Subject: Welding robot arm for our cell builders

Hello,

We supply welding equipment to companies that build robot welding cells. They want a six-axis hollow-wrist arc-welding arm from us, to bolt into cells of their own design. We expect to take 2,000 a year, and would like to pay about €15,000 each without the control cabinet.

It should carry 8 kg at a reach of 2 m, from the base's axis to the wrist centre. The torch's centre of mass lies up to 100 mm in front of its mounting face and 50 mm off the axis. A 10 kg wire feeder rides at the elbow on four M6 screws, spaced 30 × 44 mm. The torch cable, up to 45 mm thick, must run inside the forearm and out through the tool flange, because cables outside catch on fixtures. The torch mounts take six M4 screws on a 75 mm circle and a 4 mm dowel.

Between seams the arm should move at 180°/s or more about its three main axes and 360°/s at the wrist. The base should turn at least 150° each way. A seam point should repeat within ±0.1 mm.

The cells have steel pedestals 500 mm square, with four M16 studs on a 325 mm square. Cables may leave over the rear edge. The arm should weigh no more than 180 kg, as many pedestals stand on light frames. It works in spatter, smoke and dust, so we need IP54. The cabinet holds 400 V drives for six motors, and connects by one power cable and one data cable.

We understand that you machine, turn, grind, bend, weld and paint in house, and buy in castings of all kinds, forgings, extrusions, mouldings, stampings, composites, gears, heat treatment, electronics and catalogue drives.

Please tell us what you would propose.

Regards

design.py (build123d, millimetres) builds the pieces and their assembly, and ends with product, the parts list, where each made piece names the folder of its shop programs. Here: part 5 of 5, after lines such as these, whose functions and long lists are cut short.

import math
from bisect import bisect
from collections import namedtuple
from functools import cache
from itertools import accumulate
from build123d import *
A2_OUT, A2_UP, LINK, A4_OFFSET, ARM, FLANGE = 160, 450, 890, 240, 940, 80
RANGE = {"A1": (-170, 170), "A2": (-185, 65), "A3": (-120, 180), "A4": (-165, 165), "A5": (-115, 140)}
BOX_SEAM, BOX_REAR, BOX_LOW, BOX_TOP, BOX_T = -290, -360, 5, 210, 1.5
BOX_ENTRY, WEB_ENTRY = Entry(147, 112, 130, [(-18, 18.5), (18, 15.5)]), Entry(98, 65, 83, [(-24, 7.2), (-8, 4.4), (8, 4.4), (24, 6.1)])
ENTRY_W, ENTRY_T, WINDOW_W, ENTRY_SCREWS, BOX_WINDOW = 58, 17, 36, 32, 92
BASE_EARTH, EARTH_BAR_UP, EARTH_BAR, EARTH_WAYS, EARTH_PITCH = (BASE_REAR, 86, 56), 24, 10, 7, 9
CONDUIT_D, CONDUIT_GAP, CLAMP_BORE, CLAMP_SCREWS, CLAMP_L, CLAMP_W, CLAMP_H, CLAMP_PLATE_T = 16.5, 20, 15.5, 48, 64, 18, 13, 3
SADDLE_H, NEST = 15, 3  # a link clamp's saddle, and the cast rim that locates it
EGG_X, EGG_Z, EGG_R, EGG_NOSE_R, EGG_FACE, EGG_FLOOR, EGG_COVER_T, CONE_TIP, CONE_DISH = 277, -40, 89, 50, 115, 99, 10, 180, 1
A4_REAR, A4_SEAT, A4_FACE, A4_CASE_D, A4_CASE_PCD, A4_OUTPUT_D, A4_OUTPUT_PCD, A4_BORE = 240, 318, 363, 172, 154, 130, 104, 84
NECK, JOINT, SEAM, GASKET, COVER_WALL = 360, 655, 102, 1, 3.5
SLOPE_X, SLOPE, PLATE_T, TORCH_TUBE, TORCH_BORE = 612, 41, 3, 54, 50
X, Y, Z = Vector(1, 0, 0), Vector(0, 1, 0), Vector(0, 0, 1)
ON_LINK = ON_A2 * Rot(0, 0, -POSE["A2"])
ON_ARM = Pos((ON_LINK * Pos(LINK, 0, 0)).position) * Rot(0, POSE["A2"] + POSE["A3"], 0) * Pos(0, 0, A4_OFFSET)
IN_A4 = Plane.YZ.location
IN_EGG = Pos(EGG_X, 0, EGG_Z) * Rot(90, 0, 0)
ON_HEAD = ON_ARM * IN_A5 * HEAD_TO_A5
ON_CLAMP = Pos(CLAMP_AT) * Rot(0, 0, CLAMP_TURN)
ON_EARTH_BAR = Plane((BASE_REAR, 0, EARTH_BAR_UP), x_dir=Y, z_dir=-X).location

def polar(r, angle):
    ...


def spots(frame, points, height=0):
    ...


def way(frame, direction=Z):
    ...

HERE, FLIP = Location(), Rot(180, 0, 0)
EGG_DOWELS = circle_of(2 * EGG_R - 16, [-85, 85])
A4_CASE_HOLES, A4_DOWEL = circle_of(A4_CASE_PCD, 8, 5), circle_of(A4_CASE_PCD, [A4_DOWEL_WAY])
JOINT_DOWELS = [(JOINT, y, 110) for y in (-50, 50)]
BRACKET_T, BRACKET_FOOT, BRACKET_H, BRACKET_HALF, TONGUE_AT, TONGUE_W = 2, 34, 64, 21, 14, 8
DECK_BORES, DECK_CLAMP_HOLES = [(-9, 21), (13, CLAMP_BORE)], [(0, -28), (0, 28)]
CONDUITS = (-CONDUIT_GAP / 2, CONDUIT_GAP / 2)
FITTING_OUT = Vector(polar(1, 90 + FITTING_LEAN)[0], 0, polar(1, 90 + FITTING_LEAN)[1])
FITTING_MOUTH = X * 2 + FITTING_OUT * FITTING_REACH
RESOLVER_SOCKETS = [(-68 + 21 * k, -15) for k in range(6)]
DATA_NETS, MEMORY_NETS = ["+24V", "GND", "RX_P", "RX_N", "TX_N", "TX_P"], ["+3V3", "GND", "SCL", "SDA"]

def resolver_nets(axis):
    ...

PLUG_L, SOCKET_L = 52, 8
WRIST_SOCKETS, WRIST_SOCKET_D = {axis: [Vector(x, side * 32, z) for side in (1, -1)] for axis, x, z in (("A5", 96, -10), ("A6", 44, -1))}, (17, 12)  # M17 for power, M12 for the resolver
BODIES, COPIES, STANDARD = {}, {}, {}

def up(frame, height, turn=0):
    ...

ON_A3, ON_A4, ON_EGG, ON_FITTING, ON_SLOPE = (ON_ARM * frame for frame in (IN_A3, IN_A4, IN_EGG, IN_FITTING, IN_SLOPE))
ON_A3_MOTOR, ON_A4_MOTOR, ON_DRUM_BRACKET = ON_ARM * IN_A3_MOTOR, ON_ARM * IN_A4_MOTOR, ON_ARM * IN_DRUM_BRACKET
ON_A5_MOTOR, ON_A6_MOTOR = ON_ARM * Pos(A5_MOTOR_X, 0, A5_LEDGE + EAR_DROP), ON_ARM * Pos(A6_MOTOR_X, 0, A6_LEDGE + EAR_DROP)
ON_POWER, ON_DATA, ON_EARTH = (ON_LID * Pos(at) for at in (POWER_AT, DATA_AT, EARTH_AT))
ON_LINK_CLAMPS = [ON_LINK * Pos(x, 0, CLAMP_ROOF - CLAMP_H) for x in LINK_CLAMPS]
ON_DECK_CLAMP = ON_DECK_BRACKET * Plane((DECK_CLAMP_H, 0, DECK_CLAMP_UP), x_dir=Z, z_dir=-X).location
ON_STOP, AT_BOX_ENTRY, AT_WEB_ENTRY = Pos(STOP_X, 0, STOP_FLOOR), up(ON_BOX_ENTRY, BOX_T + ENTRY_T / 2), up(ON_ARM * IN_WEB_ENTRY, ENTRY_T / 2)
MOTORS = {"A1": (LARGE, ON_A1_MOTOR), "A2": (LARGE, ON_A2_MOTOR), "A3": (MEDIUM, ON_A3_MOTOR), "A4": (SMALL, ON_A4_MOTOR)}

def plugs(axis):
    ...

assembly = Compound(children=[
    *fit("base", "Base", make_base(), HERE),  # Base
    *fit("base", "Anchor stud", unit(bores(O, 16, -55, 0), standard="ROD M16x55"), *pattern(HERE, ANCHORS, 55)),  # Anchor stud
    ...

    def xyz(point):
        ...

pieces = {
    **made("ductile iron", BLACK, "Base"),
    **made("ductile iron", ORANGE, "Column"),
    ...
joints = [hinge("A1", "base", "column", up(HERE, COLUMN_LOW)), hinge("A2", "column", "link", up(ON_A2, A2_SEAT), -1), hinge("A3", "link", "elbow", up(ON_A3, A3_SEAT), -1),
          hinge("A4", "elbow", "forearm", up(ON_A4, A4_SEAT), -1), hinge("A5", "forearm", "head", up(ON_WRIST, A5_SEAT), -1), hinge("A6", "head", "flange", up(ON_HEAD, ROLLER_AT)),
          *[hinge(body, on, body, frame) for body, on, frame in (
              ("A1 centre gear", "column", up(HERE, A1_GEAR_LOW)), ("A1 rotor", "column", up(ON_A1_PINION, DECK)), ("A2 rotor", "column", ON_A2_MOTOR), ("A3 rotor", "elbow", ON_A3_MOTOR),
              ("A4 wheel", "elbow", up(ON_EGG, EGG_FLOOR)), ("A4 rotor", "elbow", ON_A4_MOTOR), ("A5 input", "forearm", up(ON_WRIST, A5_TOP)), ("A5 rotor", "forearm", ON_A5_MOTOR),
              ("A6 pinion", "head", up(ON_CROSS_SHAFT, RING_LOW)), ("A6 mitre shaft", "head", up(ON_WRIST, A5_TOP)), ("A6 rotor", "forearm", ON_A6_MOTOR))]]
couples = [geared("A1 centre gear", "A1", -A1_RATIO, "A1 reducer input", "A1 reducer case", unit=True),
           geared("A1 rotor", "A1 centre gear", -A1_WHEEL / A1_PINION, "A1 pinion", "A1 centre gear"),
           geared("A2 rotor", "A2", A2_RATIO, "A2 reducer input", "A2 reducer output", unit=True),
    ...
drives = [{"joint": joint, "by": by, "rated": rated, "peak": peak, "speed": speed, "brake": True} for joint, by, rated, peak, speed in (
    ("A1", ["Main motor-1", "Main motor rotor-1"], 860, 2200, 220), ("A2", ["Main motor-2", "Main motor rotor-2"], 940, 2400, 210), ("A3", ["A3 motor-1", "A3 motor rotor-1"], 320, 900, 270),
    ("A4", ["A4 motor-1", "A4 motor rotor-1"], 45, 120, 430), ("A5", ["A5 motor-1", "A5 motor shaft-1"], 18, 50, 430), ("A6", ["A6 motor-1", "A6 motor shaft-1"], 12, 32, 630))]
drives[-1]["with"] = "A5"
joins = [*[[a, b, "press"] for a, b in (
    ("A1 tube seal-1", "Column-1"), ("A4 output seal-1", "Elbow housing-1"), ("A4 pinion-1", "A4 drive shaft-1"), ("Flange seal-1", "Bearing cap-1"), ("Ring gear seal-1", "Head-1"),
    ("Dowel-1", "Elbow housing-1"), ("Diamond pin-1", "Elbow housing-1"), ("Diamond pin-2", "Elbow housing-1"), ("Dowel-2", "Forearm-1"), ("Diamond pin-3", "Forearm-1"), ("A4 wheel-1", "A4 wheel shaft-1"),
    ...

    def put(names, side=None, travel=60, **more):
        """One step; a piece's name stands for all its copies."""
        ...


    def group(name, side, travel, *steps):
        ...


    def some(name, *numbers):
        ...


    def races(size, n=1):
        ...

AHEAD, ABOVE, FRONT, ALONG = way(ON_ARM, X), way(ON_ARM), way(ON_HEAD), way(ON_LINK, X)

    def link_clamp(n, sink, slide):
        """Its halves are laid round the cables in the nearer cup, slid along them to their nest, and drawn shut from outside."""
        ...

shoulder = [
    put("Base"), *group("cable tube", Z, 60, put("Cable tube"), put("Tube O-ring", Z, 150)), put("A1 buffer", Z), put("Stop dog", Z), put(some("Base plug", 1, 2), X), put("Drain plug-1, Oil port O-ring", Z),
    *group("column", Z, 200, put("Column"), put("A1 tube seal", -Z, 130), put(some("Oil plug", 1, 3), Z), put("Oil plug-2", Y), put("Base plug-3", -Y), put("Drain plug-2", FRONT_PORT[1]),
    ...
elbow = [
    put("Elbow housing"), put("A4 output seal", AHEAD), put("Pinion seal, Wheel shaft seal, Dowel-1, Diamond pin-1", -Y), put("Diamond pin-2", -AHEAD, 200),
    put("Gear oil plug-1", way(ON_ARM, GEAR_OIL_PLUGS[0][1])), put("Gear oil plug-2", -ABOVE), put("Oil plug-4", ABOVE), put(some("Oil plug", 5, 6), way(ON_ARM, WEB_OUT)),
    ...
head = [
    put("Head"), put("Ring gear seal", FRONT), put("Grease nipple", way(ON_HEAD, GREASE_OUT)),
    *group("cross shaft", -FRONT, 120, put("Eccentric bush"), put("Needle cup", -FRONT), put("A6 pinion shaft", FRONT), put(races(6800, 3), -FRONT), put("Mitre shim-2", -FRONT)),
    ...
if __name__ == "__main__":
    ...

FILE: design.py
    wrist = [
        put("Wrist beam"), put("Wrist plug", -Y),
        *group("A5 gearing", ABOVE, 90, put("A5 reducer case, A5 reducer output, A5 wave generator"), put("A5 O-ring", -ABOVE), put("Bearing carrier", -ABOVE),
               *group("mitre shaft", -ABOVE, 90, put("A6 mitre shaft"), put("Mitre shim-1", ABOVE, 80), put(races(6900), ABOVE, 80))), put("A5 case screw", ABOVE),
        *group("head", -ABOVE, 60, *head), put("Head screw", -ABOVE, 40),
        *group("A5 motor", ABOVE, 90, put("A5 motor, A5 motor shaft"), put("Locking bush-1", ABOVE), put("Motor pulley-1", ABOVE)),
        put(some("Wrist motor washer", 1, 2, 3, 4), ABOVE), put(some("Wrist motor screw", 1, 2, 3, 4), ABOVE),
        put("A5 belt", ABOVE), put("A5 pulley", ABOVE), put("A5 pulley screw", ABOVE), put(races(6800, 2), ABOVE), put("A6 pulley", ABOVE), put("Locking bush-3", ABOVE)]
    cabling = [
        *group("connector box", -X, 60, put("Connector box"), put("Board standoff", X), put("Box vent", Z), put("Vent nut", -Z, 20), put("Resolver board, Memory board", -X), put("Board screw", -X)),
        put("Earth bar", -X), put("Box post, Box seal, Earth screw, Earth bar screw", -X),
        *link_clamp(2, 22, 160), *link_clamp(1, NEST + 1, -150), put("Conduit fitting", -Y), put("Fitting screw", -Y),
        put("Web entry frame-1", -ABOVE, 20), put("Web entry frame-2", ABOVE, 20), put(some("Entry screw", 5, 6, 7, 8), Y),
        put("Clamp cap-2", Z), put("Clamp plate", Z), put("Clamp screw", Z),
        put("Deck clamp-1", Z), put("Deck clamp-2", path=[list(way(ON_DECK_CLAMP) * -12), list(Z * 160)]), put("Deck clamp screw", way(ON_DECK_CLAMP)), *[put(name, -way(ON_DECK_CLAMP), 13) for name in ("Clamp washer", "Deck clamp nut")],
        put("Box entry frame-1", -Z, 14), put("Box entry frame-2", Z, 12), put(some("Entry screw", 1, 2, 3, 4), -X), put("Base cover", -Z), put("Base cover screw", -Z),
        *group("torch tube", AHEAD, 560, put("Torch plate"), put("Torch tube", -AHEAD, 100)), put("Plate screw", way(ON_SLOPE))]

    closing = [
        {"group": "A6 motor", "steps": [put("A6 motor, A6 motor shaft"), put("Locking bush-2", ABOVE), put("Motor pulley-2", ABOVE)]},
        put("@A6 motor", path=[list(ABOVE * 4), list(AHEAD * -62), list(ABOVE * 90)]),  # through the hatch
        put(some("Wrist motor washer", 5, 6, 7, 8), ABOVE), put(some("Wrist motor screw", 5, 6, 7, 8), ABOVE),
        put("A6 belt", in_place="threaded"),
        put(some("M23 plug", 1, 2), -Z, 20), put(some("M23 plug", 3, 4), path=[list(Y * -12), list(Z * 40)]),
        put(some("M23 plug", 5, 6), way(ON_A3_MOTOR, X), 15), put("M17 plug", -ABOVE, 15),
        *[put(name, -AHEAD) for name in ("Rear cover", "Rear cover screw", "Tube bush", "Bush washer", "Bush screw")],
        put("Motor cover gasket, Belt cover gasket", ABOVE), put("Motor arch gasket, Belt arch gasket", ABOVE), put("Motor cover, Belt cover", ABOVE), put("Cover screw", ABOVE),
        *group("lid", -X, 80, put("Box lid"), put("Motor socket, Motor socket insert, Motor cable hood", -X), put("Socket screw, Data socket", -X, 25), put("Socket nut, Data socket nut, Earth stud", X),
               *[put(name, -X, 30) for name in ("Earth nut-1", "Earth washer-1", "Earth washer-2", "Earth nut-2")]),
        put("Lid screw, Data plug", -X), put("Anchor stud", Z), put("Anchor washer", Z, 150), put("Anchor nut", Z, 150)]
    order = [*shoulder, *group("elbow", Y, 60, *elbow), put("A3 output screw", -Y, 140), *cabling, *group("wrist", AHEAD, 60, *wrist), put(some("Wrist screw", 1, 2), path=[list(AHEAD * 27), list(Y * -30)]),
             put(some("Wrist screw", 3, 4), path=[list(AHEAD * 27), list(Y * 30)]), *closing]

    # ============================================================ Wiring
    # Supply: the cabinet's six drives give 400 V three-phase through the motor socket X30; A1 and A2 take 5 A (14 A for seconds), A3 2.5 A (7), A4 1 A (3), A5 and A6 0.6 A (2).
    # Brakes: 24 V from the cabinet's brake outputs, 0.3 to 0.8 A each, on two cores of each motor cable. The cabinet's stop circuit cuts the drives and lets the brakes fall in.
    # Resolver board: 24 V, 0.3 A from the cabinet through the data socket X31, fused at 0.5 A; it makes 12 V for the exciters, 5 V and 3.3 V, and feeds the memory board.
    # Each resolver and winding sensor has a screened cable of four twisted pairs to its socket J1 to J6 on that board: sine, cosine, sensor, and excitation with its return.
    # The cable set is made up and tested at the bench, with the elbow's fitting potted on it. It is laid loose, before the torch tube and the wrist, so that its plugs pass
    # every window; then its clamps and frames are closed, from the link outward.
    # Axis 1 twists the set along the tube, from the base's floor to the deck clamp. Below that clamp the motor cables have no jackets: their cores lie loose in one
    # copper braid under a plastic one, which joins their screens to the box's conductive grommet. All screens end in the shells of the motors' plugs.
    # Over axes 2 to 4 the motor cables and the resolver cables each run in a sleeve of their own. From the drum on, the wrist motors' cores lie loose in a copper braid again.
    # Earth: X30's leading PE contact goes to the bar on the base, and each motor's PE core starts there. The stud on the lid takes a second conductor outside,
    # and has its own lead to the base. All leads to the lid are long enough to lay it beside the box. The cables to the cabinet are left off.
    def path(frame, *points):
        return [xyz((frame * Pos(p)).position) for p in points]

    def hold(frame, at, along, **by):
        return {**by, "at": path(frame, at)[0], "along": xyz(way(frame, Vector(along).normalized()))}

    def end(on, by, frame, at, out, **more):
        return {"on": on, "by": by, "at": path(frame, at)[0], "out": xyz(way(frame, out)), **more}

    def cable_set(k):
        """Ends, holds and runs from the connector box to the six motors: 0 for the motor cables, 1 for those of the resolvers."""
        s, v, poles, wrist_r = 2 * k - 1, CONDUITS[k], 6 + 2 * k, (4, 4.8)[k]
        ends = {axis: end(motor, f"M{MOTORS[axis][0].plug - 3} {poles}", plugs(axis)[k], Z * PLUG_L, Z, drawn=f"{plug}-{first + k}", keyed="number of poles")
                for axis, motor, plug, first in (("A1", "Main motor-1", "M23 plug", 1), ("A2", "Main motor-2", "M23 plug", 3), ("A3", "A3 motor-1", "M23 plug", 5), ("A4", "A4 motor-1", "M17 plug", 1))}
        ends |= {axis: end(axis + " motor-1", f"M{WRIST_SOCKET_D[k]} {poles}", frame, WRIST_SOCKETS[axis][k], -X, keyed="length", after="A6 belt-1") for axis, frame in (("A5", ON_A5_MOTOR), ("A6", ON_A6_MOTOR))}
        holds = {"box": hold(AT_BOX_ENTRY, (BOX_ENTRY.cables[k][0], 0, 0), -Z, by="Box entry frame-1", after="Entry screw-1"),
                 "deck": hold(ON_DECK_CLAMP, (0, DECK_BORES[k][0], 0), X, by="Deck clamp-1", after="Deck clamp nut-1"),
                 "column": hold(ON_CLAMP, (0, v, CLAMP_H), X, by="Clamp cap-1", after="Clamp screw-1"),
                 **{f"link {n}": hold(frame, (0, v, 0), X, by=f"Clamp cap-{n + 2}", after=f"Link clamp screw-{2 * n}") for n, frame in enumerate(ON_LINK_CLAMPS, 1)},
                 "elbow": hold(ON_FITTING, FITTING_MOUTH - FITTING_OUT * 10 - Y * v, -FITTING_OUT, by="Conduit fitting-1", after="Fitting screw-1"),
                 "web": hold(ON_FITTING, (8, -1.2 * v, -44), (-0.3, 0, -1)),
                 **{f"entry {n}": hold(AT_WEB_ENTRY, (WEB_ENTRY.cables[place][0], 0, 0), Z, by="Web entry frame-1", after="Entry screw-5") for n, place in ((3, k), (4, 3 - k))},
                 "drum": hold(ON_DRUM_BRACKET, (wrist_r, TONGUE_AT * s, BRACKET_H - 10), -Z, tie="Cable bracket-1"),
                 "tube": hold(ON_ARM, (510, *polar(TORCH_TUBE / 2 + wrist_r, 42 * s)), X, tie="Torch tube-1", after="Plate screw-1"),
                 "window": hold(ON_ARM, (JOINT + 6, -35 * s, 86), (1, 0, 0.2), by="tape", on="Wrist beam-1", after="Wrist screw-4")}  # a self-adhesive tie base
        loose_cores = {} if k else {"cover": "sleeve"}
        runs = [{"via": ["box", (635, 665)[k], *path(HERE, (-170, 18 * s, 70), (-80, 14 * s, 28), (-12, 12 * s, 55), (0, 12 * s, 180), (-8, 12 * s, 300)), ("cores", "deck")[k]], "cover": ("braid", "sleeve 15")[k]},
                ["deck", (400, 370)[k], *path(HERE, (-40, 2 + 8 * s, 510), (-110, 25 + 5 * s, 500), (-135, 50 - 10 * s, 440), (-95, 70 - 22 * s, 420)), "A1"],
                ["deck", (390, 365)[k], *path(HERE, (-10, 8 * s + 6, 515), (50, 24, 555 - 10 * s), (125 - 15 * s, 55, 546 - 5 * s)), "A2"],
                {"via": ["deck", 490, *path(HERE, (-45, 14 * s - 14, 500), (-110, 16 * s - 28, 485), (-160, 13 * s - 50, 400), (-160, 11 * s - 85, 310)), "column", 660 - 10 * s,
                         *path(HERE, (13, v - 180, 240), (100, v - 202, 236), (176, v - 228, 291), (213, v - 258, 369), (208, v - 256, 446), (160, v / 2 - 240, 490 - v), (70, -216, 497 - v)), "link 1", 500, "link 2", (655, 670)[k],
                         *path(ON_LINK, (784, 14 + v, 185), (852, 50 + v, 200), (915, 85 + v, 250), (900, 70 + v, 315), (810, v - 12, 305), (754 - v, v - 95, 240), (729 - v, v - 120, 170)), "elbow"],
                 "cover": ("sleeve", "sleeve 15")[k]},
                ["elbow", 66, "web"],
                ["web", 175, "entry 3", (130, 150)[k], "A3"],
                ["web", 165, "entry 4", 150, "A4"],
                ["web", (215, 295)[k], *path(ON_ARM, *[(195, -20 - 12 * s, -115), (172, -48 * s, -68), (158, -72 * s, -5), (150, -52 * s, 36)][:2 + 2 * k]), ("wrist", "drum")[k]],
                {"via": ["drum", (384, 360)[k], *path(ON_ARM, *[(x, *polar(33.5, a + aside * s)) for x, a, aside in ((245, 85, 24), (340, 52, 32), (430, 14, 40))]), "tube"], "cover": "sleeve"},
                {"via": ["tube", (195, 175)[k], *path(ON_ARM, (540, 12 - 16 * s, 46), (518, -28 * s, 92)), "A6"], **loose_cores},
                {"via": ["tube", (215, 188)[k], *path(ON_ARM, (570, 16 - 24 * s, 42)), "window", (145, 160)[k], *path(ON_ARM, (730, -30 * s, 96)), "A5"], **loose_cores}]
        return ends, holds, runs

    def cores(n, amps, brake):
        """Net, number in the set, pin at the motor, colour and current of a motor's six cores."""
        return [[net if net == "PE" else f"A{n} {net}", str(6 * n - 6 + pin), str(pin), colour, load] for pin, (net, colour, load) in enumerate(
            [("U", "black", amps), ("V", "brown", amps), ("W", "grey", amps), ("PE", "green-yellow", 0), ("BRAKE+", "red", brake), ("BRAKE-", "blue", brake)], 1)]

    def leads(nets, a, b):
        return [[net, f"{a}.{pin}", f"{b}.{pin}", "AWG24 " + colour, 0.3 if pin < 3 else 0.02] for pin, (net, colour) in enumerate(zip(nets, ["red", "black", *COLOURS]), 1)]

    COLOURS, PAIRED_PINS = ["white", "brown", "green", "yellow", "grey", "pink", "blue", "red"], [1, 5, 2, 6, 3, 7, 4, 8]  # DIN 47100, pair by pair
    MOTOR_CABLES = dict(enumerate([(1.0, 8.8, 5, 0.8), (1.0, 8.8, 5, 0.8), (0.5, 7.2, 2.5, 0.5), (0.25, 6.1, 1, 0.3), (0.25, 6.1, 0.6, 0.3), (0.25, 6.1, 0.6, 0.3)], 1))  # mm2, diameter, amps, brake's amps
    (motor_ends, motor_holds, motor_runs), (resolver_ends, resolver_holds, resolver_runs) = cable_set(0), cable_set(1)
    harnesses = [
        {"name": "Motor cables", "after": "Earth screw-1", "holds": {**motor_holds, "fork": hold(AT_BOX_ENTRY, (BOX_ENTRY.cables[0][0] + 6, 8, 34), (0.5, 0.6, 1))},
         "ends": {"X30": end("Motor socket-1", "heavy-duty 40", ON_POWER, Z * 6, Z, drawn="Motor socket insert-1", amps=16),
                  "bar": end("Earth bar-1", "ferrule", ON_EARTH_BAR, (0, -EARTH_BAR / 2, BOX_T + EARTH_BAR / 2), -Y, row=list(Y), pitch=EARTH_PITCH),
                  "cores": hold(ON_DECK_CLAMP, (-20, DECK_BORES[0][0], 0), X, by="strip", body="column"),
                  "wrist": hold(ON_ARM, (160, 70, -15), (-0.15, 0.1, 1), by="strip", body="elbow"), **motor_ends},
         "runs": [{"via": ["X30", 300, (-312, -72, 95), (-330, -65, 45), (-338, 0, 30), (-318, 35, 45), "fork"], "cover": "braid"}, ["fork", 38, "box"], ["fork", 95, "bar"], ["cores", 20, "deck"],
                  {"via": ["wrist", 112, *path(ON_ARM, (150, 52, 32)), "drum"], "cover": "sleeve"}, *motor_runs],
         "wires": [["PE", "X30.PE", f"bar.{EARTH_WAYS}", "2.5 mm2 flex green-yellow"],
                   *[[net, f"bar.{n}" if net == "PE" else "X30." + number, "cores." + number, f"{mm2} mm2 flex 600 V {colour}", load]
                     for n, (mm2, _, *amps) in MOTOR_CABLES.items() for net, number, _, colour, load in cores(n, *amps)],
                   *[[net, "wrist." + number, f"A{n}.{pin}", f"{mm2} mm2 flex 600 V {colour}", load]
                     for n, (mm2, _, *amps) in MOTOR_CABLES.items() if n > 4 for net, number, pin, colour, load in cores(n, *amps)]],
         "cables": [{"kind": f"6x{mm2} screened robot cable", "d": d, "from": "cores", "to": "wrist" if n > 4 else f"A{n}",
                     "cores": [[net, number, number if n > 4 else pin, colour, load] for net, number, pin, colour, load in cores(n, *amps)]} for n, (mm2, d, *amps) in MOTOR_CABLES.items()]},
        {"name": "Resolver cables", "after": "Earth screw-1", "holds": resolver_holds,
         "ends": {**{f"J{n}": {"board": "Resolver board-1", "ref": f"J{n}", "keyed": "length and number"} for n in range(1, 7)}, **resolver_ends},
         "runs": [*[[f"J{n}", 165 if n in (1, 6) else 145, (-295, -u, 150), (-312, 9 - u / 2, 122), (-290, 18, BOX_WINDOW), "box"] for n, (u, _) in enumerate(RESOLVER_SOCKETS, 1)], *resolver_runs],
         "cables": [{"kind": "4x2x0.14 screened robot cable", "d": 4.4, "from": f"J{n}", "to": f"A{n}",
                     "cores": [[resolver_nets(n)[pin - 1], str(pin), str(pin), colour, 0.05] for pin, colour in zip(PAIRED_PINS, COLOURS)]} for n in range(1, 7)]},
        {"name": "Data lead", "after": "Earth screw-1", "wires": leads(DATA_NETS, "J7", "X31"),
         "ends": {"J7": {"board": "Resolver board-1", "ref": "J7"}, "X31": end("Data socket-1", "solder", ON_DATA, Z * 8, Z, row=list(Y), pitch=2.5)},
         "runs": [{"via": ["J7", 340, (-285, 10, 192), (-290, -75, 188), (-325, -85, 178), (-325, -30, 165), "X31"], "cover": "twisted"}]},
        {"name": "Memory lead", "after": "Earth screw-1", "wires": leads(MEMORY_NETS, "J8", "J1"),
         "ends": {"J8": {"board": "Resolver board-1", "ref": "J8"}, "J1": {"board": "Memory board-1", "ref": "J1"}}, "runs": [["J8", 105, (-282, 92, 148), "J1"]]},
        {"name": "Base earth", "after": "Earth screw-1", "wires": [["PE", "stud.1", "base.1", "10 mm2 flex green-yellow"]],
         "ends": {"stud": end("Earth stud-1", "ring M8", ON_EARTH, Z * BOX_T, X, row=list(X)), "base": end("Earth screw-1", "ring M6", Pos(BASE_EARTH), X * -BOX_T, -Y, row=list(-X))},
         "runs": [["stud", 360, (-342, 85, 160), (-335, 98, 90), (-325, 85, 35), (-280, 60, 28), (-255, 52, 48), "base"]]}]

    # ============================================================ Tolerances
    def pin_holes(points):
        return {"features": [{"at": xyz(p), "d": 5, "size": "H7", "position": 0.025} for p in points]}

    # One dowel and one diamond pin put the gear cover's bearings in line with the housing's, and axis 5 across axis 4.
    tolerances = {"Elbow housing": pin_holes(spots(IN_EGG, EGG_DOWELS, EGG_FACE - 4) + spots(IN_A4, A4_DOWEL, A4_SEAT + 4)), "Gear cover": pin_holes(spots(HERE, EGG_DOWELS, 4)),
                  "Forearm": pin_holes([Vector(p) - X * 4 for p in JOINT_DOWELS]), "Wrist beam": pin_holes([Vector(p) + X * 4 for p in JOINT_DOWELS])}

    product = {
        "name": "Six-axis hollow-wrist welding robot",
        "yearly": 2000,
        "pieces": pieces, "bodies": BODIES, "joins": joins, "joints": joints, "couples": couples, "drives": drives, "order": order, "harnesses": harnesses, "tolerances": tolerances,
        "tools": [{"on": "Tool flange-1", "at": xyz(up(ON_HEAD, FLANGE).position), "payload_kg": 8}],
        "show": [{"move": {"A2": 66, "A3": -82, "A4": -90, "A5": -20}, "seconds": 1.5},
                 {"move": {"A1": -35, "A2": 106, "A3": -88, "A4": -120, "A5": -45, "A6": -90}, "seconds": 1},
                 {"move": {"A1": 35, "A4": -60, "A5": -55, "A6": 180}, "seconds": 2, "steady": True},
                 {"move": {"A1": 0, "A2": 66, "A3": -110, "A4": -180, "A5": -150}, "seconds": 1},
                 {"move": dict.fromkeys([*RANGE, "A6"], 0), "seconds": 1.5}],
        "stands": False, "mounted": ["Base-1", *COPIES["Anchor stud"]],  # the studs go on into the floor, and are drawn only above it
        # The joint faces of the gear cover, rear cover, torch plate, wrist, head, fitting and box get liquid sealant, which is not drawn
        "spec": {"grams": 180000, "ip": 54},
    }
